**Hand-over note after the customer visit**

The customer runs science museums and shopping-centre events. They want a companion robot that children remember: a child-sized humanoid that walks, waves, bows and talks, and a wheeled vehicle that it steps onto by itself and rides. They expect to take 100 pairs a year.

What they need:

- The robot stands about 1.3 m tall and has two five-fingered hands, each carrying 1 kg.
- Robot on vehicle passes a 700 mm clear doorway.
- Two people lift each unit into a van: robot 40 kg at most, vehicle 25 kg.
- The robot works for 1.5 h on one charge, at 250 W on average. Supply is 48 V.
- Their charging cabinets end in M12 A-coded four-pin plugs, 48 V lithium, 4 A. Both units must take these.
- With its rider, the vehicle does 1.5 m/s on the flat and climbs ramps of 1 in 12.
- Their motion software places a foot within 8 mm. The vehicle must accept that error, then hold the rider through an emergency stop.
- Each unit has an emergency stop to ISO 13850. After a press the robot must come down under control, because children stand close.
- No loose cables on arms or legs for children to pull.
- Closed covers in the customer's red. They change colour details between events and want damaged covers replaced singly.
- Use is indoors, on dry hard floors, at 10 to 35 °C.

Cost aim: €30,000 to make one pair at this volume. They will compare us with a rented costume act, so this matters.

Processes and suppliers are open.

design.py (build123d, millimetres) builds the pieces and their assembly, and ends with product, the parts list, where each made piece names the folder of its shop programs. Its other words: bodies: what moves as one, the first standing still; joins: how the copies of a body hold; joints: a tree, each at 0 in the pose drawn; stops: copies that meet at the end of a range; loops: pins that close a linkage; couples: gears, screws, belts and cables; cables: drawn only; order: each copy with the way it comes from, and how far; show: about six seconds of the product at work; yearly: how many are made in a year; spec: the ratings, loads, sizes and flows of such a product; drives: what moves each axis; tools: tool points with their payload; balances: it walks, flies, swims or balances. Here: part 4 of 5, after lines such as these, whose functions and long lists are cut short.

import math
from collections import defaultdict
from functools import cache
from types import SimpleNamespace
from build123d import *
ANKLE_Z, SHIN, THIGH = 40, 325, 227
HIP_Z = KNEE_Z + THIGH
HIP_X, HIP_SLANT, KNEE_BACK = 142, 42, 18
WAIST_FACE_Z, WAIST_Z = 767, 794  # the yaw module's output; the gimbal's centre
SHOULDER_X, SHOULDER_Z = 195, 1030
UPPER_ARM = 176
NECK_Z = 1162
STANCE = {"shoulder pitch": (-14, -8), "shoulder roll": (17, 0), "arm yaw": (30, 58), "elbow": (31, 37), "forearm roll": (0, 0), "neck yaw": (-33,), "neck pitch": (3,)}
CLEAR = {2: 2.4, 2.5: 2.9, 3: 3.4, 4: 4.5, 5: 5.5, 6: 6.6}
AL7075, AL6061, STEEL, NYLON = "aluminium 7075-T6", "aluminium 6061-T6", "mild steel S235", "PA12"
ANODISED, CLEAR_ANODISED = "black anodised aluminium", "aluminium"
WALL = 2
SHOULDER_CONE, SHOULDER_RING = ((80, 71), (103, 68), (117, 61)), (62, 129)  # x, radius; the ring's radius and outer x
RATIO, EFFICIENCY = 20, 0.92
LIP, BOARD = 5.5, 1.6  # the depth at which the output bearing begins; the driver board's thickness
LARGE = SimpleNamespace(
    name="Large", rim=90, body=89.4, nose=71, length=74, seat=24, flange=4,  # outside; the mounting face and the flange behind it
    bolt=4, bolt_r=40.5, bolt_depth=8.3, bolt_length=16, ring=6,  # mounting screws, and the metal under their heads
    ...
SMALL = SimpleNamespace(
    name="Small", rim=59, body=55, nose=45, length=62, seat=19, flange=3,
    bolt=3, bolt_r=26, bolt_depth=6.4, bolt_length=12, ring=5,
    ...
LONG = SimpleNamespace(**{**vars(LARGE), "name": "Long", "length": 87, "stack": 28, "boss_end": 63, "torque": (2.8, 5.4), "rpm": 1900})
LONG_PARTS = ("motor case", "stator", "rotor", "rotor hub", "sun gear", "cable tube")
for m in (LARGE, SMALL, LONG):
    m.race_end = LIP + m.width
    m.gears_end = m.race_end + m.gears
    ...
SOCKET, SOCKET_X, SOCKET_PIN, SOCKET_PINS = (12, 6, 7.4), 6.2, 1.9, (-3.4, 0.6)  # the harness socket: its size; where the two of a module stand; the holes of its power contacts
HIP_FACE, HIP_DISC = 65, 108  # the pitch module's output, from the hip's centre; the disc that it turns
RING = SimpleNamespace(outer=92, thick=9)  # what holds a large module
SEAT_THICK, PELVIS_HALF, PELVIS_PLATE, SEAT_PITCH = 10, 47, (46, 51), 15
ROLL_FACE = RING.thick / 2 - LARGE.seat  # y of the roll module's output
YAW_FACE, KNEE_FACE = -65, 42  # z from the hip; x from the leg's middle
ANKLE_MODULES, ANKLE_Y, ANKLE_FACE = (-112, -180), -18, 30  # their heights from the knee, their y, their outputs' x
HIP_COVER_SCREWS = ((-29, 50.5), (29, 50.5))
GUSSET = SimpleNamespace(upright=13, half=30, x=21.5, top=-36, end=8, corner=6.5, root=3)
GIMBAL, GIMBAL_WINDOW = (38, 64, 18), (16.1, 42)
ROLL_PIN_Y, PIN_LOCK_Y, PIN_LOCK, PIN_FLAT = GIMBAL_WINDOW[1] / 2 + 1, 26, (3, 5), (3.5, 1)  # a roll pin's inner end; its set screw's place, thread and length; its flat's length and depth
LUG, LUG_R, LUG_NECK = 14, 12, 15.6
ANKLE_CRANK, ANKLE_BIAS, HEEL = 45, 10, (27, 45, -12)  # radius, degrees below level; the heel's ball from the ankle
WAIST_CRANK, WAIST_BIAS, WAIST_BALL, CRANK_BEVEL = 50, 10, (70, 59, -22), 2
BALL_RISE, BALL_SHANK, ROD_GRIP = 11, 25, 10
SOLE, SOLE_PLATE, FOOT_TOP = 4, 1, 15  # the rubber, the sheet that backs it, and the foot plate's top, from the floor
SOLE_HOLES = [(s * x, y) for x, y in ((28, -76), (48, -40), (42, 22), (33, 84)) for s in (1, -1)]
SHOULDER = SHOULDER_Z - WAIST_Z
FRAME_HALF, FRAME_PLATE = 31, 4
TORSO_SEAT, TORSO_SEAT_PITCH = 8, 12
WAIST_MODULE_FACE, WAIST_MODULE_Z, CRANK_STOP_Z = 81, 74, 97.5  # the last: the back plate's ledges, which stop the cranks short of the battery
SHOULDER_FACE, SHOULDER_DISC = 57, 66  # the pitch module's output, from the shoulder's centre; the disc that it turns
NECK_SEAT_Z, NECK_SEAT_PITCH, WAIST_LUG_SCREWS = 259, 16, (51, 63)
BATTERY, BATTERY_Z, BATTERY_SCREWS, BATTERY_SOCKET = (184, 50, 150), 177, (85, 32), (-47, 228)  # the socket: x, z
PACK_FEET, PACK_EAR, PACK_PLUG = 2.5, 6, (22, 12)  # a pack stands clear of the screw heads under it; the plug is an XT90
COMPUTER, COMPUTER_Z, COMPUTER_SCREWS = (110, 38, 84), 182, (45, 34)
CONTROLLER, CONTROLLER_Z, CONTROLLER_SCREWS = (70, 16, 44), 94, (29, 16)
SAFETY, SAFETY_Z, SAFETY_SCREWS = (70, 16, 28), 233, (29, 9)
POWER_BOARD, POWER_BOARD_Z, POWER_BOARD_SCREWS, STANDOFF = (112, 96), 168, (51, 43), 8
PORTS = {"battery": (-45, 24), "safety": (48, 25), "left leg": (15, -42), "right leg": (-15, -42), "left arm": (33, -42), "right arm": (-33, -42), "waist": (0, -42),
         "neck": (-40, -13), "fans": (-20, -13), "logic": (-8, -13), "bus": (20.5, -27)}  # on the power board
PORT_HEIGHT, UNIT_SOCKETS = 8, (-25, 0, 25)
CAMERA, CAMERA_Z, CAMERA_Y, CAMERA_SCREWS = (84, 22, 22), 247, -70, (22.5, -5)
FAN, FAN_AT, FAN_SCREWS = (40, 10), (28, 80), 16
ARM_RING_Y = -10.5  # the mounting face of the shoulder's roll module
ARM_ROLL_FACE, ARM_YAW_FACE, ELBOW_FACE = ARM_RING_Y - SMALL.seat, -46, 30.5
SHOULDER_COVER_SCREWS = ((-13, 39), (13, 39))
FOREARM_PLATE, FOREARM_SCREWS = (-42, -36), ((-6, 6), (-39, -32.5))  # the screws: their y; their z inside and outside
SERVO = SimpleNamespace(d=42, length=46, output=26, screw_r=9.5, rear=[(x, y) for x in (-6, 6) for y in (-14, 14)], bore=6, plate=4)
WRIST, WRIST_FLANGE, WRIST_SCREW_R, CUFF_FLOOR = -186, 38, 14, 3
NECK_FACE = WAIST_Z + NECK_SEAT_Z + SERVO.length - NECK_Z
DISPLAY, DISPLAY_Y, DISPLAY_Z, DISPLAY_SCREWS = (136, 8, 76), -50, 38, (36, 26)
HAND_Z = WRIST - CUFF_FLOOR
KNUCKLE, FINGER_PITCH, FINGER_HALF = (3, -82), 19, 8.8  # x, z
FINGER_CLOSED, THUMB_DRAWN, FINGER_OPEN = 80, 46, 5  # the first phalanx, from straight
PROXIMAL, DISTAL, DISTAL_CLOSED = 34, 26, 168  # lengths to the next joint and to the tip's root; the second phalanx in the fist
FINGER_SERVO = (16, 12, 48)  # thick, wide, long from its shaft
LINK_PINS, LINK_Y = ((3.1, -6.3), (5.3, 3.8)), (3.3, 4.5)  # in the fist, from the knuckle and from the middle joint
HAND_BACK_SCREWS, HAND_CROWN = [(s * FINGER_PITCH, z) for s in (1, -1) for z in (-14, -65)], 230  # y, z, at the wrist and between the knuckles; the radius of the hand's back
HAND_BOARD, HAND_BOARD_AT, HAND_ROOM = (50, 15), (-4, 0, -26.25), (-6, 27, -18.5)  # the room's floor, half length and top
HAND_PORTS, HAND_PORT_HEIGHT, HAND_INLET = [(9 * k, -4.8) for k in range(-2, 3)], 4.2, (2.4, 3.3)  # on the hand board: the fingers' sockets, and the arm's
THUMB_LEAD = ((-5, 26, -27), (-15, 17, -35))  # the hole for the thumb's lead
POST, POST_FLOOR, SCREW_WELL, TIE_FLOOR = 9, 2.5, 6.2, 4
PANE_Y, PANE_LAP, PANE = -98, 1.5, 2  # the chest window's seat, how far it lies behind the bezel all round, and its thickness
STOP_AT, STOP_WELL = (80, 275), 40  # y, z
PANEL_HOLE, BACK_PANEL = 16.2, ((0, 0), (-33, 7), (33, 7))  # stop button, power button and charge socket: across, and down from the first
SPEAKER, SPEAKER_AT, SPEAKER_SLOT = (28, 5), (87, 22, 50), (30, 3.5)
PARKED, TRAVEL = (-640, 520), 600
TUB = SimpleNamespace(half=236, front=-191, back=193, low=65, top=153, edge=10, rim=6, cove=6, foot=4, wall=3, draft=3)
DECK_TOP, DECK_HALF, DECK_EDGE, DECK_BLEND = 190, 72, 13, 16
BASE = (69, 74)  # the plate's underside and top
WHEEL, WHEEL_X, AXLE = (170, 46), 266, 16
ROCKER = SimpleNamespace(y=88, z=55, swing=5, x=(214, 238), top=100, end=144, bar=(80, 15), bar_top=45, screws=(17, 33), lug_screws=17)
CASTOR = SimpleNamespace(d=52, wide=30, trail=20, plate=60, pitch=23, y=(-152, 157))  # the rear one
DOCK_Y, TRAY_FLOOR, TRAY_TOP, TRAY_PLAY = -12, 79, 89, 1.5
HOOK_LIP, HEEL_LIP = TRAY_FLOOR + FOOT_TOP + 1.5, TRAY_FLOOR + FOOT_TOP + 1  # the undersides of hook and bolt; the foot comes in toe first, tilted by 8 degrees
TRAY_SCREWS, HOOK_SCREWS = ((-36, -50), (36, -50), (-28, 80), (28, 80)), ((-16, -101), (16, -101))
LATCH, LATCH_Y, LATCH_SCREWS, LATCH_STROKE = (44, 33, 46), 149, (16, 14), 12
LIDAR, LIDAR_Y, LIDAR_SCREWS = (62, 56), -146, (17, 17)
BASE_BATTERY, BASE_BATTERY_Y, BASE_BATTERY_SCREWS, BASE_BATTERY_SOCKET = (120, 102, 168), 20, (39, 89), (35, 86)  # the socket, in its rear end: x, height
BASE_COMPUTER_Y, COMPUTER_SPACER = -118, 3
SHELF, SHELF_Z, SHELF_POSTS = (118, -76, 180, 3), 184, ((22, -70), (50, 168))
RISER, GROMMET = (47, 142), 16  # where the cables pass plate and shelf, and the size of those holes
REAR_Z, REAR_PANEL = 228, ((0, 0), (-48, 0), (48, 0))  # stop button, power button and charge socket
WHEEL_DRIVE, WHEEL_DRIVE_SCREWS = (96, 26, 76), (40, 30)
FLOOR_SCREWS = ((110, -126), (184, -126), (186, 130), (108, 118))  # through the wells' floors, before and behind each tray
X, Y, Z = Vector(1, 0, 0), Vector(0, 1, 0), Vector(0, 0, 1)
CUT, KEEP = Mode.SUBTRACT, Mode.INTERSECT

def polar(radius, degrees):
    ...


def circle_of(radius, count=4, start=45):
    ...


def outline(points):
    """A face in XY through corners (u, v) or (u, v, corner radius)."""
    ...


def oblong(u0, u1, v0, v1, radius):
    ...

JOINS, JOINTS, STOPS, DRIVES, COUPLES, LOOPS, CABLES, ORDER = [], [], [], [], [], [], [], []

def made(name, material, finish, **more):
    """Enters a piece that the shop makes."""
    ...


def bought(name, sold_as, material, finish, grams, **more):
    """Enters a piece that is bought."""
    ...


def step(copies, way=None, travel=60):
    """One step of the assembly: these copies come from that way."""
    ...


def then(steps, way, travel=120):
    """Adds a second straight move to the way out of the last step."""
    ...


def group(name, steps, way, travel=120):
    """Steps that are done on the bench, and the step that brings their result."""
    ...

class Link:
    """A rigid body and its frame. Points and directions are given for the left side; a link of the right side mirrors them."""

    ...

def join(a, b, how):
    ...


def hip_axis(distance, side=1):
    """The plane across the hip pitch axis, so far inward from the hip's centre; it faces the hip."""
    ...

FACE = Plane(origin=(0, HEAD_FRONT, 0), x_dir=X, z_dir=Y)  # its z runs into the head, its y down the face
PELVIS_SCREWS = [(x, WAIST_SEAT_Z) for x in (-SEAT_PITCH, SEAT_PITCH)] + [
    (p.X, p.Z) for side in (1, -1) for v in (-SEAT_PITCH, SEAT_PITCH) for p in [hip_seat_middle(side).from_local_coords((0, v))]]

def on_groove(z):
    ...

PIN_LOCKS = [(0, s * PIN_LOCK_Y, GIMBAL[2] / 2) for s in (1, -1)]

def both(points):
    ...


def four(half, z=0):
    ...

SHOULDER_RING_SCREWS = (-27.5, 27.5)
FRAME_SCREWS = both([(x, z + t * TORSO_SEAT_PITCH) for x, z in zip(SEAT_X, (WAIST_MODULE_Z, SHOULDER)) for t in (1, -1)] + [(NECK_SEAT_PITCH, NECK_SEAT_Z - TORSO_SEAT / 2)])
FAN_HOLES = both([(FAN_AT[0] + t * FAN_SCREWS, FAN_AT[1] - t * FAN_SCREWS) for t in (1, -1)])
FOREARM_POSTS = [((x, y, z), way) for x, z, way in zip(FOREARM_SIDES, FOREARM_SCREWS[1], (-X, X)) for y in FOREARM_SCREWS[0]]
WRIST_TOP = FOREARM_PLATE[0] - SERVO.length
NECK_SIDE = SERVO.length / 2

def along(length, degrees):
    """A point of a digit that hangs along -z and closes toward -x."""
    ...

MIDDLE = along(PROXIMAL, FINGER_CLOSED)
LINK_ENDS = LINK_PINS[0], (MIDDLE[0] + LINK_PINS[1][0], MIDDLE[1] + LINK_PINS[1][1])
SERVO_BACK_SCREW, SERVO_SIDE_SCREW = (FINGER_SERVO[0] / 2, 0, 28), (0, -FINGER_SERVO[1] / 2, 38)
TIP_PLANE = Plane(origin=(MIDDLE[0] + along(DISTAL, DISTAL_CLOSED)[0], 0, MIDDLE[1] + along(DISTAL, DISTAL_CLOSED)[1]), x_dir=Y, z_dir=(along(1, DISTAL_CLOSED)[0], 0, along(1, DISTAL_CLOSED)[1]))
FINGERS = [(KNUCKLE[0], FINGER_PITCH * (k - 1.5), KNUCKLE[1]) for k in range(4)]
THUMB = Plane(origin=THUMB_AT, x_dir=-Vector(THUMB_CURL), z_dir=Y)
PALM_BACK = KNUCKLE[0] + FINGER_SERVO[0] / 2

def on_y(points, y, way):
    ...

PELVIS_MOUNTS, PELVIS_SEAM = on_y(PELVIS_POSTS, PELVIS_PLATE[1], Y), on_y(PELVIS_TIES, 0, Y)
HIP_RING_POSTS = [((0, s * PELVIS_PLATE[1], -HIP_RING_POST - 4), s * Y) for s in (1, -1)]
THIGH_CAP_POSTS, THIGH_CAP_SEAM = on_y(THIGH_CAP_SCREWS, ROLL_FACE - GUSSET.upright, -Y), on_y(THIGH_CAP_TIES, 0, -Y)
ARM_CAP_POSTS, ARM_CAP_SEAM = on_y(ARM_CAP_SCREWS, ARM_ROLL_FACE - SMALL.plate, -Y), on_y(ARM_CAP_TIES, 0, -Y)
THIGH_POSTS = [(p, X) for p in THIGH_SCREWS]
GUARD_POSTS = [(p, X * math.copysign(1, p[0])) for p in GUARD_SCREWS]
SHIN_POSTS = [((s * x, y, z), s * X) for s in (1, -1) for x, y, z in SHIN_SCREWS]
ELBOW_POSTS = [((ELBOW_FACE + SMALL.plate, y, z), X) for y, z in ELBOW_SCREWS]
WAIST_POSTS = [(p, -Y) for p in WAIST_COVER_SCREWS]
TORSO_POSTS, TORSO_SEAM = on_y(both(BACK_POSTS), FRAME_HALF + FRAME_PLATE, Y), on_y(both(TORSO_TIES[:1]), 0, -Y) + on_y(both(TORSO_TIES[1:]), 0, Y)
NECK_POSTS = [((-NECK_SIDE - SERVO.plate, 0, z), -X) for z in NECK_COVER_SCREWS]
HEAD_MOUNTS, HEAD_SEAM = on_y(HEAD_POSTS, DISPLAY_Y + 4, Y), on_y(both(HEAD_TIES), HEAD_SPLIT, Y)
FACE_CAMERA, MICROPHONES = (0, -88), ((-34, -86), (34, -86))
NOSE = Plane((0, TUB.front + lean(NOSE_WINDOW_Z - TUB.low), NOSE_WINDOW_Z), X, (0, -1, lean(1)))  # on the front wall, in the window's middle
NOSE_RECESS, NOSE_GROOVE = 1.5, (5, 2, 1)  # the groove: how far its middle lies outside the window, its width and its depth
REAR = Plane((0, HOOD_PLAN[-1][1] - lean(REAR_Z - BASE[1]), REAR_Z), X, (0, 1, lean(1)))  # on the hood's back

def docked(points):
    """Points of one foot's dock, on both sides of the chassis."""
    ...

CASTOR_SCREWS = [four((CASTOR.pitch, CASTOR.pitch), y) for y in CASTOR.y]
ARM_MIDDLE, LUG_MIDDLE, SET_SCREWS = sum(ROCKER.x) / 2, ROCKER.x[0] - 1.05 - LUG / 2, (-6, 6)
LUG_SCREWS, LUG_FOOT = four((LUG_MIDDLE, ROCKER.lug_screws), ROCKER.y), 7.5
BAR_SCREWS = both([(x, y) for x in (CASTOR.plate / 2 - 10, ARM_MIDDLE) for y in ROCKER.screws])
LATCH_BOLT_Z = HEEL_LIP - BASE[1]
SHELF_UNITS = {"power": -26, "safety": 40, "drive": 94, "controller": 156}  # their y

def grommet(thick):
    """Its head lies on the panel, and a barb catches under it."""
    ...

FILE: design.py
@bought("Shelf grommet", "snap-in cable bush 13 x 16, for 3 mm sheet", "PA66", "black plastic", 0.5)
def make_shelf_grommet():
    return grommet(SHELF[3])


@bought("Plate grommet", "snap-in cable bush 13 x 16, for 5 mm sheet", "PA66", "black plastic", 0.6)
def make_plate_grommet():
    return grommet(BASE[1] - BASE[0])


@made("Shelf", AL6061, CLEAR_ANODISED)
def make_shelf():
    w, front, back, thick = SHELF
    with BuildPart() as shelf:
        with BuildSketch():
            add(outline(oblong(-w / 2, w / 2, front, back, 8)))
            for d, points in ((CLEAR[4], both(SHELF_POSTS)), (3, four(POWER_BOARD_SCREWS, SHELF_UNITS["power"])), (GROMMET, both([RISER])),
                              (CLEAR[3], four(SAFETY_SCREWS, SHELF_UNITS["safety"]) + four(WHEEL_DRIVE_SCREWS, SHELF_UNITS["drive"]) + four(CONTROLLER_SCREWS, SHELF_UNITS["controller"]))):
                with Locations(*points):
                    Circle(d / 2, mode=CUT)
        extrude(amount=thick)
    return shelf.part


# ======== Putting it together
def module(m, joint, case, output, origin, z, y, steps=ORDER, turning=None, sideways=None):
    """Builds a module on the bench, slides it into its seat on the link case, and bolts it there. origin, z, y: its output face on that link.
    turning: the output's frame, if the joint is drawn turned. sideways: the way by which it comes before its seat, if not along its axis."""
    fixed = case.shifted(origin, z, y=y)
    turning, axis = turning or Link(output.name, fixed.frame), fixed.way(Z)
    fast = fixed.hinge(f"{joint} rotor", f"{joint} rotor", (0, 0, 0), Z)
    front, rear = axis, fixed.way(-Z)
    def put(link, part, *place, **turn):
        if m is not LONG or part in LONG_PARTS:
            return link.put(f"{m.name} {part}", *place, **turn)
        back = m.boss_end - LARGE.boss_end if "rotor bearing" in part else m.length - LARGE.length if part.endswith(("cover", "cable bush", "magnet")) else 0
        return link.put(f"Large {part}", *(place or [(0, 0, -back)]), **turn)
    gears, motor, cover, bush, ring, wound, seal, outer, ball_outer = (put(fixed, p) for p in (
        "gear case", "motor case", "rear cover", "cable bush", "ring gear", "stator", "seal", "output bearing outer ring", "rotor bearing outer ring"))
    flange, carrier, inner, tube, mouth, index = (put(turning, p) for p in ("output flange", "planet carrier", "output bearing inner ring", "cable tube", "mouth bush", "output encoder magnet"))
    sun, hub, magnets, ball_inner, spacer, code = (put(fast, p) for p in ("sun gear", "rotor hub", "rotor", "rotor bearing inner ring", "rotor bearing spacer", "rotor encoder magnet"))
    pin, board = put(fixed, "case pin", (m.bolt_r, 0, -m.seat - 0.1), -Z), put(fixed, "driver board", (0, 0, -m.board_face), -Z, y=Y)
    sockets = [fixed.put("Harness socket", (s * SOCKET_X, m.socket_r, -m.board_face - BOARD), -Z, x=s * X) for s in (1, -1)]
    for pair in ((outer, gears), (seal, gears), (ring, gears), (pin, gears), (ring, motor), (cover, motor), (flange, inner), (carrier, flange), (sun, ball_inner), (sun, hub)):
        join(*pair, "press")
    for pair in ((wound, motor), (ball_outer, motor), (magnets, hub), (code, hub), (tube, flange), (mouth, flange), (index, tube), (board, motor)):  # the board's tabs are bedded in silicone, which peels off
        join(*pair, "glue")
    for socket in sockets:
        join(socket, board, "solder")
    join(bush, cover, "snap")
    drive = next(j for j in JOINTS if j["name"] == joint)
    sense = round(Vector(drive["axis"]).dot(Vector(axis))) * (1 if drive["on"] == case.name else -1)
    COUPLES.append({"follows": f"{joint} rotor", "drive": joint, "ratio": RATIO * sense, "between": [sun, carrier], "unit": True})
    # The motor is finished first, while the sun's face can stand on the press's anvil; the sun then slides into the planets
    motor_steps = [step(motor), step([ball_outer, ball_inner], rear, 35), step(sun, front, m.hub_end), step(spacer, rear, 20), step(wound, rear, m.stack + 25),
                   *group(f"{joint} rotor", [step(hub), step(magnets, front, m.stack + 10)], rear, m.stack + 20), step(code, rear, 5)]
    steps += group(f"{joint} module", [
        step(gears), step(pin, rear, 6), step([outer, inner], rear, 40), step(seal, front, 10), step(flange, front, 20), step([ring, carrier], rear, 40), *group(f"{joint} motor", motor_steps, rear, 45),
        step(tube, front, m.length + 5), step(mouth, front, 5), *group(f"{joint} driver", [step(board), step(sockets, rear, 8)], rear, 12), step(index, rear, 6),
        *group(f"{joint} cover", [step(cover), step(bush, rear, 5)], rear, 10)], rear, m.seat + 4.5 if sideways else 120)
    if sideways:
        then(steps, case.way(sideways))
    steps.append(fixed.screws(f"ISO4762 M{m.bolt}x{m.bolt_length}", [(*p, m.ring - m.seat) for p in circle_of(m.bolt_r)], Z))
    return SimpleNamespace(size=m, side=case.side, fixed=fixed, turning=turning, motor=[wound, magnets], joint=joint)


def bolt_on(unit, steps=ORDER, thick=None):
    """The four screws between a module's output and the link that it turns. thick: that link's plate, if it isn't the usual one."""
    m = unit.size
    thick = thick or m.plate
    steps.append(unit.turning.screws(f"ISO4762 M{m.screw}x{m.screw_length + thick - m.plate}", [(*p, thick) for p in circle_of(m.screw_r)], Z))


def driven(unit, speed, joint=None, gain=1.0, **more):
    """Rates a joint by its module. gain: what a linkage, and its second module, add when standing straight."""
    rated, peak = (math.floor(10 * t * RATIO * EFFICIENCY * gain) / 10 for t in unit.size.torque)
    DRIVES.append({"joint": joint or unit.joint, "by": unit.motor, "rated": rated, "peak": peak, "speed": speed, "brake": False, **more})


def eye_bushes(link, centre, owner, steps=ORDER):
    for s in (1, -1):
        join(link.fit("Gimbal bush", s * X, Vector(centre) + X * (s * LUG / 2), s * X, travel=15, steps=steps), owner, "press")


def yoke_bushes(link, owner, steps=ORDER):
    for s in (1, -1):
        join(link.fit("Gimbal bush", -s * Y, Y * (s * (GIMBAL[1] / 2 + 1.05)), -s * Y, travel=12, steps=steps), owner, "press")


def roll_pins(link, gimbal, steps=ORDER):
    for s in (1, -1):
        join(link.fit("Roll pin", s * Y, Y * (s * ROLL_PIN_Y), s * Y, y=Z, travel=40, steps=steps), gimbal, "press")
    steps.append(link.screws("ISO4026 M{}x{}".format(*PIN_LOCK), PIN_LOCKS, Z, 10))


def crank_drive(name, case, origin, side, bias, steps=ORDER, socket=-Z):
    """A small module whose output looks to that side."""
    arm = case.hinge(name, name, origin, X)
    return module(SMALL, name, case, arm, origin, side * X, socket, steps, case.shifted(origin, side * X, y=(0, *polar(1, -bias)), name=name))


def connect(unit, crank_name, radius, rod_name, far, ball, side, steps=ORDER):
    """Crank, both ball joints and the rod, as one unit, to the ball at that point of the link far."""
    arm, name = unit.turning, unit.joint.replace("crank", "rod")
    top, low, out = Vector(arm.point((0, radius, -BALL_RISE))), Vector(far.point(ball)), Vector(arm.way(Z))
    bar = Link(name, Plane(origin=low, x_dir=out - (top - low).normalized() * out.dot((top - low).normalized()), z_dir=top - low).location)
    JOINTS.append({"name": name, "type": "ball", "on": arm.name, "moves": name, "at": list(top), "axis": list(out), "range": {"tilt": [-30, 30], "lean": [-30, 30], "turn": [-90, 90]}})
    LOOPS.append({"between": [name, far.name], "type": "ball", "at": list(low), "axis": list(out)})
    lever, shaft = arm.put(crank_name), bar.put(rod_name)
    high = [arm.put("Ball stud", (0, radius, -BALL_RISE), -Z), bar.put("Ball socket", (0, 0, (top - low).length), -Z, x=-X)]
    deep = [far.put("Ball stud", ball, side * X), bar.put("Ball socket", x=X)]
    steps.extend(group(name, [step(shaft), step(high, bar.way(Z), 15), step(deep, bar.way(-Z), 15), step(lever, list(out), 15)], list(out), 80))
    bolt_on(unit, steps)


pelvis = Link("pelvis", Pos(0, 0, HIP_Z))
waist = pelvis.hinge("waist yaw", "waist", (0, 0, WAIST_Z - HIP_Z), Z, (-60, 60))
hips = {side: Link("pelvis", pelvis.frame, side).hinge(f"{n} hip pitch", f"{n} hip", (HIP_X, 0, 0), -hip_axis(0).z_dir, (-30, 110)) for n, side in (("left", 1), ("right", -1))}
UNITS = {}


def build_pelvis():
    plates = [pelvis.fit("Pelvis plate", None)]
    for joint, link, output, face in (("waist yaw", pelvis, waist, Plane.XY.offset(WAIST_FACE_Z - HIP_Z)), ("left hip pitch", pelvis, hips[1], hip_axis(HIP_FACE)),
                                      ("right hip pitch", Link("pelvis", pelvis.frame, -1), hips[-1], hip_axis(HIP_FACE))):
        steps = []
        link.fit("Pelvis seat", None, face.offset(-LARGE.seat).origin, face.z_dir, y=Y, steps=steps)
        UNITS[joint] = module(LARGE, joint, link, output, face.origin, face.z_dir, Y if output is waist else Y.cross(face.z_dir), steps,
                              link.shifted(face.origin, face.z_dir, y=Y, name=output.name))
        driven(UNITS[joint], 340 if output is waist else 680)
        ORDER.extend(group(joint + " seat", steps, pelvis.way(-Y)))
    plates.append(pelvis.fit("Pelvis plate", -Y, y=-Y))
    for s in (1, -1):
        ORDER.append(pelvis.screws("ISO7380 M5x12", [(x, s * PELVIS_PLATE[1], z) for x, z in PELVIS_SCREWS], s * Y))


def build_leg(n, side):
    hip, up = hips[side], -hip_axis(0).z_dir
    cap = hip.hinge(f"{n} hip roll", f"{n} thigh cap", (0, 0, 0), -Y, (-35, 45))
    thigh = cap.hinge(f"{n} thigh yaw", f"{n} thigh", (0, 0, 0), Z, (-45, 45))
    knee = thigh.hinge(f"{n} knee", f"{n} shin", (0, KNEE_BACK, -THIGH), X, (0, 145))
    shin = Link(knee.name, knee.frame * Pos(0, -KNEE_BACK, 0), side)
    ankle = shin.hinge(f"{n} ankle pitch", f"{n} ankle", (0, 0, -SHIN), X, (-40, 45))
    foot = ankle.hinge(f"{n} ankle roll", f"{n} foot", (0, 0, 0), Y, (-25, 25))

    hip_ring(side)
    hip.fit("Hip bracket", -up, z=up, y=Y)
    bolt_on(UNITS[f"{n} hip pitch"])
    roll = module(LONG, f"{n} hip roll", hip, cap, (0, ROLL_FACE, 0), -Y, -up, turning=cap.shifted((0, ROLL_FACE, 0), -Y, y=Z))
    steps = []
    thigh.fit(thigh.handed("thigh beam"), None, steps=steps)
    yaw = module(LARGE, f"{n} thigh yaw", thigh, cap, (0, 0, YAW_FACE), Z, -Y, steps, sideways=-X)
    cap.fit("Thigh bracket", Z, steps=steps)
    bolt_on(yaw, steps)
    ORDER.extend(group(f"{n} thigh", steps, thigh.way(-Y)))
    bolt_on(roll, thick=GUSSET.upright)

    steps, bench = [], []
    beam = shin.fit(shin.handed("shin beam"), None, steps=steps)
    bend = module(LARGE, f"{n} knee", shin, thigh, (KNEE_FACE, KNEE_BACK, 0), X, -Z, steps)
    cranks = [crank_drive(f"{n} {which} ankle crank", shin, (s * ANKLE_FACE, ANKLE_Y, z), s, ANKLE_BIAS, steps) for which, s, z in zip(("outer", "inner"), (1, -1), ANKLE_MODULES)]
    eye_bushes(shin, (0, 0, -SHIN), beam, steps)
    gimbal = ankle.fit("Gimbal", -Z, travel=30, steps=steps)
    join(ankle.fit("Pitch pin", X, (-18, 0, 0), X, travel=45, steps=steps), gimbal, "press")
    plate = foot.fit("Foot plate", None, steps=bench)
    yoke_bushes(foot, plate, bench)
    tread = []
    backing = foot.fit("Sole plate", None, (0, 0, SOLE - ANKLE_Z), steps=tread)
    join(foot.fit("Sole", -Z, (0, 0, -ANKLE_Z), travel=10, steps=tread), backing, "glue")
    bench += group(f"{n} sole", tread, foot.way(-Z), 10)
    bench.append(foot.screws("ISO7380 M3x6", [(x, y, SOLE - ANKLE_Z) for x, y in SOLE_HOLES], -Z))
    steps += group(f"{n} foot", bench, foot.way(-Z), 35)
    roll_pins(ankle, gimbal, steps)
    for unit, s, rod_name in zip(cranks, (1, -1), ("Long ankle rod", "Short ankle rod")):
        connect(unit, "Ankle crank", ANKLE_CRANK, rod_name, foot, (s * HEEL[0], *HEEL[1:]), s, steps)
    shin_covers(shin, steps)
    ORDER.extend(group(f"{n} shin", steps, shin.way(-X), 6))
    then(ORDER, shin.way(-Z), 150)
    bolt_on(bend)
    thigh_covers(hip, cap, thigh, up)
    for unit, speed in ((roll, 570), (yaw, 680), (bend, 680)):
        driven(unit, speed)
    # Both modules work both axes, and each is listed with one. Beyond 20 degrees of pitch, either way, the controller narrows the roll, to none at the ends, where the foot meets the collar
    driven(cranks[0], 570, f"{n} ankle pitch", 2 * HEEL[1] / ANKLE_CRANK, **{"with": f"{n} ankle roll"})
    driven(cranks[1], 570, f"{n} ankle roll", 2 * HEEL[0] / ANKLE_CRANK, **{"with": f"{n} ankle pitch"})
    UNITS.update({u.joint: u for u in (roll, yaw, bend, *cranks)})
    leg_harness(n, hip.shifted((0, 0, 0), up, y=Y), cap, thigh, shin)


def fit_servo(joint, case, face, plate, speed, way, steps=ORDER):
    """Screws a servo by its back through a plate. case, face: the output face on the fixed and on the turning link."""
    pair = [case.put("Servo case"), face.put("Servo output")]
    steps.append(step(pair, case.way(way), 60))
    steps.append(case.screws(f"ISO4762 M3x{plate + 6}", [(x, y, -SERVO.length - plate) for x, y in SERVO.rear], -Z, 25))
    DRIVES.append({"joint": joint, "by": pair, "rated": 2.5, "peak": 5, "speed": speed, "brake": False})


def servo_screws(face, steps=ORDER, travel=None):
    steps.append(face.screws("ISO4762 M3x10", [(x, y, SERVO.plate) for x, y in circle_of(SERVO.screw_r, 4, 0)], Z, travel))


def power_board(link, steps):
    """On four standoffs; the link's z = 0 is the plate that carries it."""
    steps.append(step([link.put("Standoff", (x, y, 0)) for x, y in four(POWER_BOARD_SCREWS)], link.way(Z), 20))
    board = link.fit("Power board", Z, (0, 0, STANDOFF), travel=30, steps=steps)
    steps.append(link.screws("ISO4762 M3x6", [(x, y, STANDOFF + BOARD) for x, y in four(POWER_BOARD_SCREWS)], Z))
    return board


def unit_on(link, name, screws, thick, steps):
    """A bought unit, screwed from behind through a plate of that thickness."""
    unit = link.fit(name, Z, travel=40, steps=steps)
    steps.append(link.screws(f"ISO7380 M3x{10 if thick > 3 else 8}", [(x, y, -thick) for x, y in screws], -Z))
    return unit


waist_cross = waist.hinge("waist roll", "waist cross", (0, 0, 0), Y, (-12, 12))
torso = waist_cross.hinge("waist pitch", "torso", (0, 0, 0), X, (-12, 20))
SIDES = (("left", 1), ("right", -1))
STAND = {side: {name: angles[side < 0] for name, angles in STANCE.items() if len(angles) > 1} for _, side in SIDES}
shoulders = {side: Link("torso", torso.frame, side).hinge(f"{n} shoulder pitch", f"{n} shoulder", (SHOULDER_X, 0, SHOULDER), -X, (-60, 170), STAND[side]["shoulder pitch"]) for n, side in SIDES}
neck = torso.hinge("neck yaw", "neck", (0, 0, NECK_Z - WAIST_Z), Z, (-60, 60), STANCE["neck yaw"][0])
head = neck.hinge("neck pitch", "head", (0, 0, 0), X, (-25, 25), STANCE["neck pitch"][0])


def build_torso():
    outer = FRAME_HALF + FRAME_PLATE
    bench, steps, front, cranks = [], [], [], []
    plate = waist.fit("Waist plate", None, steps=bench)
    yoke_bushes(waist, plate, bench)
    ORDER.extend(group("waist plate", bench, waist.way(Z)))
    bolt_on(UNITS["waist yaw"])

    torso.fit("Back plate", None, (0, outer, 0), -Y, y=Z, steps=steps)
    power_board(torso.shifted((0, FRAME_HALF, POWER_BOARD_Z), -Y, y=Z), steps)
    unit_on(torso.shifted((0, FRAME_HALF, SAFETY_Z), -Y, y=Z), "Safety unit", four(SAFETY_SCREWS), FRAME_PLATE, steps)
    eye = torso.fit("Waist lug", -Y, steps=steps)
    eye_bushes(torso, (0, 0, 0), eye, steps)
    for n, side in SIDES:
        link, bench = Link("torso", torso.frame, side), []
        link.fit("Torso seat", None, (WAIST_MODULE_FACE - SMALL.seat, 0, WAIST_MODULE_Z), X, y=Y, steps=bench)
        cranks.append(crank_drive(f"{n} waist crank", link, (WAIST_MODULE_FACE, 0, WAIST_MODULE_Z), 1, WAIST_BIAS, bench, Z))
        steps += group(f"{n} waist seat", bench, link.way(-Y))
        bench, face = [], Vector(SHOULDER_X - SHOULDER_FACE, 0, SHOULDER)
        link.fit("Torso seat", None, face - X * SMALL.seat, X, y=Y, steps=bench)
        unit = module(SMALL, f"{n} shoulder pitch", link, shoulders[side], face, X, -Z, bench, shoulders[side].shifted((-SHOULDER_FACE, 0, 0), X, y=Y))
        steps += group(f"{n} shoulder seat", bench, link.way(-Y))
        driven(unit, 460)
        UNITS.update({u.joint: u for u in (unit, cranks[-1])})
    bench = []
    torso.fit("Neck seat", None, (0, 0, NECK_SEAT_Z), steps=bench)
    fit_servo("neck yaw", torso.shifted((0, 0, NECK_SEAT_Z + SERVO.length)), neck.shifted((0, 0, NECK_FACE)), TORSO_SEAT, 230, Z, bench)

    torso.fit("Front plate", None, (0, -FRAME_HALF, 0), -Y, y=Z, steps=front)
    front += group("neck seat", bench, torso.way(Y))
    front.append(torso.screws("ISO7380 M4x10", [(x, -outer, z) for x, z in FRAME_SCREWS[-2:]], -Y))
    unit_on(torso.shifted((0, -outer, COMPUTER_Z), -Y, y=-Z), "Computer", four(COMPUTER_SCREWS), FRAME_PLATE, front)
    unit_on(torso.shifted((0, -outer, CONTROLLER_Z), -Y, y=Z), "Motion controller", four(CONTROLLER_SCREWS), FRAME_PLATE, front)
    eyes = both([(CAMERA_SCREWS[0], CAMERA_Z + CAMERA_SCREWS[1])])
    front.append(step([torso.put("Camera spacer", (x, -outer, z), -Y) for x, z in eyes], torso.way(-Y), 10))
    torso.fit("Depth camera", -Y, (0, CAMERA_Y, CAMERA_Z), -Y, y=Z, steps=front)
    front.append(torso.screws("ISO4762 M3x45", [(x, -FRAME_HALF, z) for x, z in eyes], Y))
    steps += group("front plate", front, torso.way(-Y))
    for s in (1, -1):
        steps.append(torso.screws("ISO7380 M4x10", [(x, s * outer, z) for x, z in FRAME_SCREWS[:None if s > 0 else -2]], s * Y))
        steps.append(torso.screws("ISO7380 M5x12", [(0, s * outer, z) for z in WAIST_LUG_SCREWS], s * Y))
    steps.append(step([torso.put("Fan", (x, outer, z), Y) for x, z in both([FAN_AT])], torso.way(Y), 20))
    steps.append(torso.screws("ISO4762 M3x14", [(x, outer + FAN[1], z) for x, z in FAN_HOLES], Y))
    gimbal = waist_cross.fit("Gimbal", -Z, travel=30, steps=steps)
    join(waist_cross.fit("Pitch pin", X, (-18, 0, 0), X, travel=45, steps=steps), gimbal, "press")
    ORDER.extend(group("torso", steps, torso.way(Z)))
    roll_pins(waist_cross, gimbal)
    for unit, (_, side) in zip(cranks, SIDES):
        connect(unit, "Waist crank", WAIST_CRANK, "Waist rod", waist, (side * WAIST_BALL[0], *WAIST_BALL[1:]), side)
    # Both modules work both axes, and each is listed with one
    driven(cranks[0], 340, "waist pitch", 2 * WAIST_BALL[1] / WAIST_CRANK, **{"with": "waist roll"})
    driven(cranks[1], 340, "waist roll", 2 * WAIST_BALL[0] / WAIST_CRANK, **{"with": "waist pitch"})
    torso.fit("Battery", Y, (0, outer, BATTERY_Z), Y, y=Z)
    ORDER.append(torso.screws("ISO4762 M4x10", [(x, outer + PACK_EAR, z) for x, z in four(BATTERY_SCREWS, BATTERY_Z)], Y))


def build_arm(n, side):
    shoulder, stand = shoulders[side], STAND[side]
    cap = shoulder.hinge(f"{n} shoulder roll", f"{n} upper arm", (0, 0, 0), -Y, (-10, 120), stand["shoulder roll"])
    link = cap.hinge(f"{n} arm yaw", f"{n} elbow link", (0, 0, 0), Z, (-90, 90), stand["arm yaw"])
    forearm = link.hinge(f"{n} elbow", f"{n} forearm", (0, 0, -UPPER_ARM), -X, (0, 120), stand["elbow"])
    wrist = forearm.hinge(f"{n} forearm roll", f"{n} hand", (0, 0, 0), Z, (-90, 90), stand["forearm roll"])

    shoulder_trim(side)
    shoulder.fit("Shoulder bracket", X, z=-X, y=Y)
    bolt_on(UNITS[f"{n} shoulder pitch"])
    roll = module(SMALL, f"{n} shoulder roll", shoulder, cap, (0, ARM_ROLL_FACE, 0), -Y, X, turning=cap.shifted((0, ARM_ROLL_FACE, 0), -Y, y=Z))
    steps = []
    link.fit("Elbow beam", None, x=X, steps=steps)
    yaw = module(SMALL, f"{n} arm yaw", link, cap, (0, 0, ARM_YAW_FACE), Z, -X, steps, cap.shifted((0, 0, ARM_YAW_FACE)))
    cap.fit("Arm bracket", Z, steps=steps)
    bolt_on(yaw, steps)
    ORDER.extend(group(f"{n} upper arm", steps, cap.way(-Y)))
    bolt_on(roll)

    steps = []
    forearm.fit("Forearm beam", None, x=X, steps=steps)
    face = wrist.shifted((0, 0, WRIST_TOP), -Z, x=X)
    fit_servo(f"{n} forearm roll", forearm.shifted((0, 0, WRIST_TOP), -Z, x=X), face, FOREARM_PLATE[1] - FOREARM_PLATE[0], 460, Z, steps)
    bend = module(SMALL, f"{n} elbow", forearm, link, (ELBOW_FACE, 0, 0), X, Y, steps, link.shifted((ELBOW_FACE, 0, -UPPER_ARM), X, y=Z))
    wrist.fit("Wrist post", -Z, steps=steps)
    servo_screws(face, steps, 120)
    forearm_covers(forearm, wrist, steps)
    build_hand(n, wrist, steps)
    ORDER.extend(group(f"{n} forearm", steps, link.way(-X), 6))
    then(ORDER, link.way(-Z))
    bolt_on(bend)
    arm_covers(shoulder, cap, link)
    for unit in (roll, yaw, bend):
        driven(unit, 460)
    UNITS.update({u.joint: u for u in (roll, yaw, bend)})
    arm_harness(n, shoulder.shifted((0, 0, 0), -X, y=Y), cap, link, forearm, wrist)


def build_head():
    neck.fit("Neck bracket", Z)
    servo_screws(neck.shifted((0, 0, NECK_FACE)))
    cover(neck, "Neck cover", Z, NECK_POSTS, 6, travel=100)
    face = head.shifted((NECK_SIDE, 0, 0), X, x=Z)
    fit_servo("neck pitch", neck.shifted((NECK_SIDE, 0, 0), X, x=Y), face, SERVO.plate, 230, Z)
    head.fit("Head carrier", X)
    servo_screws(face)
    unit_on(head.shifted((0, DISPLAY_Y, DISPLAY_Z), -Y, y=Z), "Display", four(DISPLAY_SCREWS), 4, ORDER)
    head_covers()


def digit(name, base, angle):
    """One finger in the frame of its knuckle, with the first phalanx at that angle; the link curls the second. Gives its steps of assembly."""
    first = base.hinge(name, name, (0, 0, 0), Y, (FINGER_OPEN - FINGER_CLOSED, 0), angle - FINGER_CLOSED)
    anchor, middle = Vector(LINK_ENDS[0]), Vector(along(PROXIMAL, angle))
    length, arm, gap = math.dist(*LINK_ENDS), math.hypot(*LINK_PINS[1]), (anchor - middle).length
    bearing = lambda v: math.degrees(math.atan2(v[1], v[0]))
    pin = bearing(tuple(anchor - middle)) + math.degrees(math.acos((arm**2 + gap**2 - length**2) / (2 * arm * gap)))
    end = middle + Vector(polar(arm, pin))
    joint = first.hinge(name + " middle", name + " tip", (MIDDLE[0], 0, MIDDLE[1]), Y, angle=bearing(LINK_PINS[1]) - pin - angle + FINGER_CLOSED)
    second = Link(joint.name, joint.frame * Pos(-MIDDLE[0], 0, -MIDDLE[1]))
    link = base.hinge(name + " link", name + " link", (anchor.X, sum(LINK_Y) / 2, anchor.Y), Y)
    LOOPS.append({"between": [link.name, second.name], "at": base.point((end.X, sum(LINK_Y) / 2, end.Y)), "axis": base.way(Y)})

    case, shaft = base.put("Finger servo case"), first.put("Finger servo shaft")
    phalanx, tongue, tip = first.put("First phalanx"), second.put("Second phalanx"), second.put("Fingertip", TIP_PLANE.origin, TIP_PLANE.z_dir, x=Y)
    strap = link.put("Finger link", (0, (LINK_Y[1] - LINK_Y[0]) / 2, 0), -Y, x=(end.X - anchor.X, 0, end.Y - anchor.Y))
    dowel = second.put("Finger pin", (MIDDLE[0], -8, MIDDLE[1]), Y)
    pins = [owner.put("Link pin", (x, LINK_Y[1] + 0.1, z), Y) for owner, (x, z) in zip((base, second), LINK_ENDS)]
    for pair in ((tip, tongue, "glue"), (dowel, tongue, "press"), (shaft, phalanx, "glue"), (pins[0], case, "press"), (pins[1], tongue, "press")):
        join(*pair)
    DRIVES.append({"joint": name, "by": [case, shaft], "rated": 0.4, "peak": 0.8, "speed": 120, "brake": True})  # it has no brake: its worm locks itself
    x, z = along(1, FINGER_CLOSED - 90)
    return [step(case), step(tongue, base.way(-Y), 30), step(tip, second.way(TIP_PLANE.z_dir), 10), step(strap, base.way(Y), 10), step(pins, base.way(Y), 10),
            step(phalanx, first.way((x, 0, z)), 30), step(shaft, base.way(-Y), 25), step(dowel, base.way(Y), 25)]


FINGER_NAMES, GRIPS = ("index", "middle finger", "ring finger", "little finger"), {}


def build_hand(n, wrist, steps):
    hand = Link(wrist.name, wrist.frame * Pos(0, 0, HAND_Z), wrist.side)
    GRIPS[n] = hand.point((-20, 0, -60))
    palm = hand.fit(hand.handed("palm"), -Z, steps=steps)
    steps.append(hand.screws("ISO4762 M3x12", [(x, y, -4) for x, y in circle_of(WRIST_SCREW_R)], -Z, 100))
    for name, base, angle, way in [("thumb", hand.shifted(THUMB.origin, Y, x=THUMB.x_dir), THUMB_DRAWN, -Z)] + [
            (name, hand.shifted(p, Z, x=X), FINGER_CLOSED, -Z) for name, p in zip(FINGER_NAMES, FINGERS)]:
        steps += group(f"{n} {name}", digit(f"{n} {name}", base, angle), base.way(way), 70)
    steps.append(hand.screws("ISO4762 M2x8", [THUMB.from_local_coords(Vector(SERVO_SIDE_SCREW) - Y * 3)], -THUMB.y_dir))
    join(hand.fit("Hand board", X, HAND_BOARD_AT, X, y=Z, travel=25, steps=steps), palm, "glue")
    hand.fit("Hand back", X, x=X, travel=20, steps=steps)
    steps.append(hand.screws("ISO4762 M2x8", [Vector(p) + SERVO_BACK_SCREW + X * 4 for p in FINGERS], X))
    steps.append(hand.screws("TAPPING 2.9x9.5", [(PALM_BACK + 2.5, y, z) for y, z in HAND_BACK_SCREWS], X, 25))


def cover_screws(link, posts, length=8, steps=ORDER):
    for way in sorted({tuple(way) for _, way in posts}):
        steps.append(link.screws(f"ISO7380 M3x{length}", [Vector(p) + w * POST_FLOOR for p, w in posts if tuple(w) == way], way, 170))


def cover(link, name, way, posts=(), length=8, steps=ORDER, travel=120, **place):
    """Puts a cover on from that way, and screws it to the frame."""
    copy = link.fit(name, way, travel=travel, steps=steps, **place)
    cover_screws(link, posts, length, steps)
    return copy


def tie(link, seam):
    ORDER.append(link.screws("TAPPING 2.9x13", [Vector(p) + way * TIE_FLOOR for p, way in seam], seam[0][1], 130))


def glued(link, name, parts, way, steps=ORDER, travel=120, **place):
    """Pieces that are bonded on the bench, each to the one before and coming from its way, and then put on together. parts: (name, way)."""
    bench, last = [], None
    for part, comes in parts:
        copy = link.fit(part, comes, travel=15, steps=bench, **place)
        if last:
            join(copy, last, "glue")
        last = copy
    steps += group(f"{link.name} {name}", bench, link.way(way), travel)


def hip_ring(side):
    face = hip_axis(0)
    link = Link("pelvis", pelvis.frame, side).shifted(face.origin, face.z_dir, y=Y)
    cover(link, "Hip ring", Z, HIP_RING_POSTS, 6)


def shin_covers(shin, steps):
    plain = Link(shin.name, shin.frame)
    for half, way, posts in (("A", X, SHIN_POSTS[:2]), ("B", -X, SHIN_POSTS[2:])):
        glued(plain, "shell " + half, [("Shin shell " + half, None), ("Ankle collar " + half, -Z)], way, steps)
        cover_screws(plain, posts, steps=steps)
    cover(shin, shin.handed("outer knee guard"), X, GUARD_POSTS[:2], steps=steps)
    cover(shin, shin.handed("inner knee guard"), -X, GUARD_POSTS[2:], steps=steps)


def thigh_covers(hip, cap, thigh, up):
    glued(thigh, "front", [(thigh.handed("thigh front shell"), None), (thigh.handed("thigh strip"), -Y)], X, travel=11)
    then(ORDER, thigh.way(-Y))
    cover_screws(thigh, THIGH_POSTS[:2])
    cover(thigh, thigh.handed("thigh back shell"), Y, THIGH_POSTS[2:])
    cover(hip.shifted((0, 0, 0), up, y=Y), "Hip cover", Y, on_y(HIP_COVER_SCREWS, RING.thick / 2, Y))
    cover(cap, cap.handed("thigh cap front"), -Y, THIGH_CAP_POSTS)
    cover(cap, cap.handed("thigh cap back"), Y)
    tie(cap, THIGH_CAP_SEAM)


def shoulder_trim(side):
    link, bench = Link("torso", torso.frame, side), []
    cap = link.fit(link.handed("shoulder cap"), None, steps=bench)
    join(link.fit("Shoulder ring", X, (0, 0, SHOULDER), X, y=Y, travel=15, steps=bench), cap, "glue")
    ORDER.extend(group(link.handed("shoulder trim"), bench, link.way(X)))
    ORDER.append(link.screws("ISO7380 M3x8", [(SHOULDER_RING[1], 0, SHOULDER + z) for z in SHOULDER_RING_SCREWS], X))


def forearm_covers(forearm, wrist, steps):
    cover(forearm, forearm.handed("outer forearm shell"), X, FOREARM_POSTS[2:], steps=steps)
    cover(forearm, "Inner forearm shell", -X, FOREARM_POSTS[:2], steps=steps, x=X)
    bench = []
    tube = wrist.fit(wrist.handed("forearm sleeve"), None, steps=bench)
    for name, way in (("Forearm ring", Z), ("Cuff", -Z)):
        join(wrist.fit(name, way, x=X, travel=15, steps=bench), tube, "glue")
    steps += group(wrist.handed("sleeve"), bench, wrist.way(-Z))


def arm_covers(shoulder, cap, link):
    for half, way, posts in (("front", -Y, ELBOW_POSTS[:2]), ("back", Y, ELBOW_POSTS[2:])):
        bench = []
        shell = link.fit(link.handed(f"elbow {half} shell"), None, steps=bench)
        join(link.fit("Arm ring half", Z, y=-way, travel=15, steps=bench), shell, "glue")
        ORDER.extend(group(link.handed(f"elbow {half}"), bench, *((link.way(way), 70) if half == "front" else (link.way(X), 9))))
        if half == "back":
            then(ORDER, link.way(way), 70)
        cover_screws(link, posts)
    cover(shoulder.shifted((0, 0, 0), -X, y=Y), "Shoulder cover", Y, on_y(SHOULDER_COVER_SCREWS, ARM_RING_Y, Y))
    cover(cap, cap.handed("arm cap front"), -Y, ARM_CAP_POSTS)
    cover(cap, cap.handed("arm cap back"), Y)
    tie(cap, ARM_CAP_SEAM)


def pelvis_covers():
    cover(pelvis, "Pelvis back shell", Y, PELVIS_MOUNTS, 6)
    front = cover(pelvis, "Pelvis front shell", -Y)
    tie(pelvis, PELVIS_SEAM)
    join(pelvis.fit("Pelvis insert", -Z, travel=40), front, "glue")

def controls(panel, places, thick, shell, steps):
    """Stop button, power button and charge socket, each from outside, with its nut behind the panel; first the stop button's disc, bonded on the shell."""
    join(panel.fit("Stop disc", Z, places[0], travel=40, steps=steps), shell, "glue")
    for name, at in zip(("Stop button", "Power button", "Charge socket"), places):
        panel.fit(name, Z, at, travel=40, steps=steps)
        panel.fit(name + " nut", -Z, (*at, WALL - thick), travel=35, steps=steps)


def torso_covers():
    cover(waist, "Waist cover", -Y, WAIST_POSTS)
    bench = []
    shell = torso.fit("Back shell", None, steps=bench)
    controls(torso.shifted((0, *STOP_AT), Y, x=X), BACK_PANEL, WALL, shell, bench)
    ORDER.extend(group("back shell", bench, torso.way(Y)))
    cover_screws(torso, TORSO_POSTS, 6)
    bench = []
    shell = torso.fit("Chest shell", None, steps=bench)
    bezel = torso.fit("Chest bezel", -Y, travel=15, steps=bench)
    join(bezel, shell, "glue")
    join(torso.fit("Chest window", Y, (0, PANE_Y, CAMERA_Z), Y, x=X, travel=15, steps=bench), bezel, "glue")
    ORDER.extend(group("chest", bench, torso.way(-Y)))
    tie(torso, TORSO_SEAM[:2])
    tie(torso, TORSO_SEAM[2:])


def head_covers():
    bench, (x, y, z) = [], SPEAKER_AT
    shell = head.fit("Head back shell", None, steps=bench)
    for s in (1, -1):
        join(head.fit("Head speaker", -s * X, (s * (x + 3), y, z), s * X, travel=30, steps=bench), shell, "glue")
        then(bench, head.way(-Y))
    ORDER.extend(group("head back", bench, head.way(Y), 180))
    cover_screws(head, HEAD_MOUNTS, 6)
    bench, face = [], head.shifted(FACE.origin, FACE.z_dir, x=X)
    bezel = head.fit("Face bezel", None, steps=bench)
    join(face.fit("Face window", -Z, (0, 0, -5.2), travel=10, steps=bench), bezel, "glue")
    for name, origin in [("Face camera", (*FACE_CAMERA, -1.2))] + [("Face microphone", (*p, -3.2)) for p in MICROPHONES]:
        join(face.fit(name, Z, origin, travel=10, steps=bench), bezel, "glue")
    join(head.fit("Face rim", -FACE.z_dir, travel=15, steps=bench), bezel, "glue")
    join(head.fit("Head front shell", FACE.z_dir, travel=20, steps=bench), bezel, "glue")
    ORDER.extend(group("head front", bench, head.way(-Y)))
    tie(head, HEAD_SEAM)


chassis = Link("chassis", Pos(*PARKED, 0))


def build_chassis():
    """A vehicle of its own, which the biped steps onto."""
    JOINTS.append({"name": "chassis travel", "type": "slide", "on": pelvis.name, "moves": chassis.name, "at": [*PARKED, 0], "axis": [0, -1, 0], "range": [0, TRAVEL], "loose": True})
    low, top = BASE
    steps, bench, r = [], [], WHEEL[0] / 2
    def panel(name, bush, z, holes, steps):
        plate = chassis.fit(name, None, (0, 0, z), steps=steps)
        for x, y in holes:
            join(chassis.fit(bush, Z, (x, y, z), travel=15, steps=steps), plate, "snap")
        return plate

    base = panel("Chassis plate", "Plate grommet", low, both([RISER]), steps)
    rocker = chassis.hinge("rocker", "rocker", (0, ROCKER.y, ROCKER.z), X, (-ROCKER.swing, ROCKER.swing), holds_by="load")  # the floor moves it
    rocker, swing, wheels = Link(rocker.name, chassis.frame), [], []
    rocker.fit("Rocker bar", None, (0, 0, ROCKER.bar_top - ROCKER.bar[1] / 2), steps=swing)
    rocker.fit("Castor arm", Z, travel=20, steps=swing)
    arms = [rocker.fit("Rocker arm", Z, (side * ARM_MIDDLE, 0, 0), travel=20, steps=swing) for _, side in SIDES]
    swing.append(rocker.screws("ISO7380 M5x25", [(x, y, ROCKER.bar_top - ROCKER.bar[1]) for x, y in BAR_SCREWS], -Z))
    STOPS.extend({"joint": "rocker", "at": s * ROCKER.swing, "between": [arms[0], base]} for s in (1, -1))
    for name, link, y, screws, where in zip(("front", "rear"), (chassis, rocker), CASTOR.y, CASTOR_SCREWS, (steps, swing)):
        fork = link.hinge(f"{name} castor swivel", f"{name} castor fork", (0, y, 0), Z)
        wheel = fork.hinge(f"{name} castor", f"{name} castor wheel", (0, -CASTOR.trail, CASTOR.d / 2), X)
        where.append(step([link.put("Castor plate", (0, y, 0)), fork.put("Castor fork"), wheel.put("Castor wheel", z=X)], link.way(-Z), 20))
        where.append(link.screws("ISO7380 M5x8", [(x, y, low - 2.5) for x, y in screws], -Z, 80))
    for n, side in SIDES:
        link, arm, pivot, eye = Link(chassis.name, chassis.frame, side), Link(rocker.name, rocker.frame, side), (LUG_MIDDLE, ROCKER.y, ROCKER.z), []
        eye_bushes(link, pivot, link.fit("Rocker lug", None, pivot, steps=eye), eye)
        steps += group(f"{n} rocker lug", eye, link.way(-Z), 20)
        wheel = arm.hinge(f"{n} wheel", f"{n} wheel", (WHEEL_X, 0, r), X)
        motor = [arm.put("Hub motor axle", (WHEEL_X, 0, r), X, y=Z), wheel.put("Wheel", z=X)]
        wheels.append(step(motor, arm.way(X), 40))
        wheels.append(arm.screws("ISO4762 M6x10", [(ARM_MIDDLE + x, 0, r + AXLE / 2 - 1 + 10) for x in SET_SCREWS], Z))
        DRIVES.append({"joint": f"{n} wheel", "by": motor, "rated": 6, "peak": 15, "speed": 1200, "brake": True})
        dock, tray = link.shifted((HIP_X, DOCK_Y, 0)), []
        dish = dock.fit("Foot tray", None, steps=tray)
        join(dock.fit("Foot sensor", -Z, (0, 15, top), travel=10, steps=tray), dish, "glue")
        dock.fit("Toe hook", Z, steps=tray)
        tray.append(dock.screws("ISO7380 M4x20", [(x, y, HOOK_LIP + 6) for x, y in HOOK_SCREWS], Z))
        steps += group(f"{n} tray", tray, dock.way(Z))
        latch = [dock.put("Heel latch", (0, LATCH_Y, top)), Link(f"{n} heel bolt", dock.frame).put("Heel bolt", (0, LATCH_Y, top))]
        JOINTS.append({"name": f"{n} heel latch", "type": "slide", "on": chassis.name, "moves": f"{n} heel bolt", "at": dock.point((0, LATCH_Y, top + LATCH_BOLT_Z)), "axis": dock.way(Y), "range": [0, LATCH_STROKE]})
        DRIVES.append({"joint": f"{n} heel latch", "by": latch, "rated": 8, "peak": 15, "speed": 100, "brake": False})
        steps.append(step(latch, dock.way(Z), 60))
    steps.append(chassis.screws("ISO7380 M5x12", [(x, y, low - LUG_FOOT) for x, y in LUG_SCREWS], -Z))
    for standard, points in (("ISO7380 M4x10", docked(TRAY_SCREWS)), ("ISO7380 M3x10", docked(four(LATCH_SCREWS, LATCH_Y)))):
        steps.append(chassis.screws(standard, [(x, y, low) for x, y in points], -Z))
    feet = four(COMPUTER_SCREWS, BASE_COMPUTER_Y)
    steps.append(step([chassis.put("Computer spacer", (x, y, top)) for x, y in feet], chassis.way(Z), 10))
    chassis.fit("Computer", Z, (0, BASE_COMPUTER_Y, top + COMPUTER_SPACER), steps=steps)
    steps.append(chassis.screws("ISO4762 M3x14", [(x, y, low) for x, y in feet], -Z))
    chassis.fit("Chassis battery", Z, (0, BASE_BATTERY_Y, top), steps=steps)
    steps.append(chassis.screws("ISO4762 M4x10", [(x, y, top + PACK_EAR) for x, y in four(BASE_BATTERY_SCREWS, BASE_BATTERY_Y)], Z, 130))
    steps.append(step([chassis.put("Shelf post", (x, y, 0)) for x, y in both(SHELF_POSTS)], chassis.way(Z), 120))
    steps.append(chassis.screws("ISO7380 M4x12", [(x, y, low) for x, y in both(SHELF_POSTS)], -Z))
    steps += group("rocker", swing, chassis.way(-Z), 120)
    for arm, (_, side) in zip(arms, SIDES):
        join(rocker.fit("Rocker pin", side * X, (side * (LUG_MIDDLE - LUG / 2 - 1), ROCKER.y, ROCKER.z), side * X, travel=45, steps=steps), arm, "press")
    steps += wheels
    panel("Shelf", "Shelf grommet", SHELF_Z, both([RISER]), bench)
    place = lambda unit: chassis.shifted((0, SHELF_UNITS[unit], SHELF_Z + SHELF[3]), y=-Y)
    for unit, name, screws in (("safety", "Safety unit", SAFETY_SCREWS), ("drive", "Wheel drive", WHEEL_DRIVE_SCREWS), ("controller", "Motion controller", CONTROLLER_SCREWS)):
        unit_on(place(unit), name, four(screws), SHELF[3], bench)
    steps += group("shelf", bench, chassis.way(Z))
    steps.append(chassis.screws("ISO7380 M4x10", [(x, y, SHELF_Z + SHELF[3]) for x, y in both(SHELF_POSTS)], Z))
    power_board(place("power"), steps)
    bench = []
    body, nose = chassis.fit("Chassis body", None, steps=bench), Link(chassis.name, chassis.frame * NOSE.location)
    unit_on(chassis.shifted((0, LIDAR_Y, DECK_TOP)), "Lidar", four(LIDAR_SCREWS), TUB.wall, bench)
    join(nose.fit("Depth camera", -Z, (0, 0, -TUB.wall - CAMERA[1]), y=X, travel=20, steps=bench), body, "glue")
    join(nose.fit("Nose window", Z, (0, 0, -NOSE_RECESS), travel=10, steps=bench), body, "glue")
    controls(Link(chassis.name, chassis.frame * REAR.location), REAR_PANEL, TUB.wall, body, bench)
    steps += group("body", bench, chassis.way(Z), 250)
    steps.append(chassis.screws("ISO7380 M4x8", [(x, y, top + TUB.wall) for x, y in both(FLOOR_SCREWS)], Z, 120))
    ORDER.extend(group("chassis", steps, chassis.way(-X), 300))


# ======== Harness
# A limb's lead is four loose, fine-stranded ETFE wires, which twist in the modules' tubes: 48 V, ground and a CAN pair. It is threaded with its bare crimped contacts,
# which then snap into a plug that sinks flush into its socket. Each is drawn as one round cable, without its plugs
LEG_LEAD, ARM_LEAD = 3.8, 3  # with power wires of 1.5 and 1 mm2
ANKLE_BIGHT = ((25, -12), (34, 15))  # behind a small module, where the leg's lead swings wide between socket and tube


def harness(d, *runs, finish="black rubber", aside=(0, 0, 0)):
    """A cable through corners, which it rounds at 3.1 diameters. runs: (link, corner, corner, ...)."""
    corners = [(link.name, Vector(link.point(p)) + aside) for link, *points in runs for p in points]
    ways = [(b - a).normalized() for (_, a), (_, b) in zip(corners, corners[1:])]
    through = [(*corners[0], ways[0])]
    for (body, corner), come, go in zip(corners[1:], ways, ways[1:]):
        half, radius = math.radians(come.get_angle(go)) / 2, 3.1 * d
        if half < 0.01:
            through.append((body, corner, go))
            continue
        run, rise = radius * math.tan(half), radius * (1 / math.cos(half) - 1)
        through += [(body, corner - come * run, come), (body, corner + (go - come).normalized() * rise, (come + go).normalized()), (body, corner + go * run, go)]
    through.append((*corners[-1], ways[-1]))
    CABLES.append({"d": d, "finish": finish, "through": [[body, [round(v, 2) for v in p], [round(v, 4) for v in way]] for body, p, way in through]})


def leads(aside, *runs, d=0.9):
    """A red and a black wire, to either side of the same way."""
    for finish, sign in (("red plastic", 1), ("black plastic", -1)):
        harness(d, *runs, finish=finish, aside=Vector(aside) * sign)


def plug(joint, rise=13, which=1):
    """The way into one of a module's two sockets, from behind it."""
    unit = UNITS[joint]
    return unit.fixed, *[(which * unit.side * SOCKET_X, unit.size.socket_r, -unit.size.length - z) for z in (rise, -2)]


def round_the_back(joint, d, which=-1, aside=0):
    """The way from a module's cable tube to its other socket."""
    unit, rise = UNITS[joint], 3.1 * d + 0.1
    return unit.fixed, (aside, 0, 10 - unit.size.length), (aside, 0, -unit.size.length - rise), *plug(joint, rise, which)[1:]


def back(run):
    return run[0], *run[:0:-1]


def port(board, name, rise):
    """The way out of one of the power board's sockets."""
    return board, *[(*PORTS[name], STANDOFF + BOARD + PORT_HEIGHT + z) for z in (0, rise)]


TORSO_BOARD = torso.shifted((0, FRAME_HALF, POWER_BOARD_Z), -Y, y=Z)


def leg_harness(n, hip, cap, thigh, shin):
    d, behind, groove = LEG_LEAD, ROLL_FACE + LONG.length, KNEE_FACE + LARGE.plate + 2.4
    harness(d, back(round_the_back(f"{n} hip pitch", d)), (hip, (0, 0, 52.5), (0, 22, 52.5), (0, 36, 47.4), (0, behind + 10.5, 47.4), (0, behind + 20, 34), (0, behind + 20, 0)), plug(f"{n} hip roll", 15))
    harness(d, back(round_the_back(f"{n} hip roll", d)), (cap, (0, ROLL_FACE - 12.5, 0), (0, ROLL_FACE - 12.5, -52), (0, 0, -52)), round_the_back(f"{n} thigh yaw", d))
    harness(d, back(plug(f"{n} thigh yaw", 13)), (thigh, (26, *on_groove(-152)), (groove, *on_groove(-152)), (groove, KNEE_BACK, -THIGH)), round_the_back(f"{n} knee", d))
    harness(d, back(plug(f"{n} knee", 12)), plug(f"{n} outer ankle crank", 12))
    case, *way = round_the_back(f"{n} outer ankle crank", d)
    way[2:2] = [(-shin.side * x, y, way[1][2]) for x, y in ANKLE_BIGHT]
    harness(d, back((case, *way)), (shin, (48, ANKLE_Y, ANKLE_MODULES[0])), plug(f"{n} inner ankle crank", 14))


def arm_harness(n, shoulder, cap, link, forearm, wrist):
    d, hand = ARM_LEAD, Link(wrist.name, wrist.frame * Pos(0, 0, HAND_Z), wrist.side)
    harness(d, port(TORSO_BOARD, f"{n} arm", 20), (Link("torso", torso.frame, cap.side), (POWER_BOARD[0] / 2 + 5, -6, 150)), plug(f"{n} shoulder pitch", 15))
    harness(d, back(round_the_back(f"{n} shoulder pitch", d)), (shoulder, (0, 0, 47.5), (0, 15, 47.5), (0, 24.5, 29.5), (0, 50, 29.5)), plug(f"{n} shoulder roll", 17.5))
    harness(d, back(round_the_back(f"{n} shoulder roll", d)), (cap, (0, ARM_ROLL_FACE - 9.5, 0), (0, ARM_ROLL_FACE - 9.5, -36.5), (0, 0, -36.5)), round_the_back(f"{n} arm yaw", d, 1))
    harness(d, back(plug(f"{n} arm yaw", 10, -1)), (link, (0, 6, -118), (20, 0, -118), (40, 0, -118), (40, 0, -UPPER_ARM)), round_the_back(f"{n} elbow", d))
    harness(d, back(plug(f"{n} elbow", 9.5)), (forearm, (-39, 0, -30.5), (0, 0, -30.5), (0, 0, FOREARM_PLATE[0] - 4)))
    harness(d, (forearm, (0, 0, FOREARM_PLATE[0] - 4), (0, 0, WRIST_TOP + 12)), (hand, (0, 0, 20), (0, 0, HAND_ROOM[2] - 1)))
    x, _, z = HAND_BOARD_AT
    ports = [[(x + BOARD + HAND_PORT_HEIGHT + rise, u, z + v) for rise in (0, 5)] for u, v in HAND_PORTS]
    for (_, y, z), (start, bend) in zip(FINGERS, ports[:2] + ports[3:]):
        harness(1, (hand, start, bend, (bend[0], y - math.copysign(4, y) * (1 if abs(y) > FINGER_PITCH else -1), z + FINGER_SERVO[2])))
    harness(1, (hand, *ports[2], (ports[2][1][0], *THUMB_LEAD[0][1:]), *THUMB_LEAD))
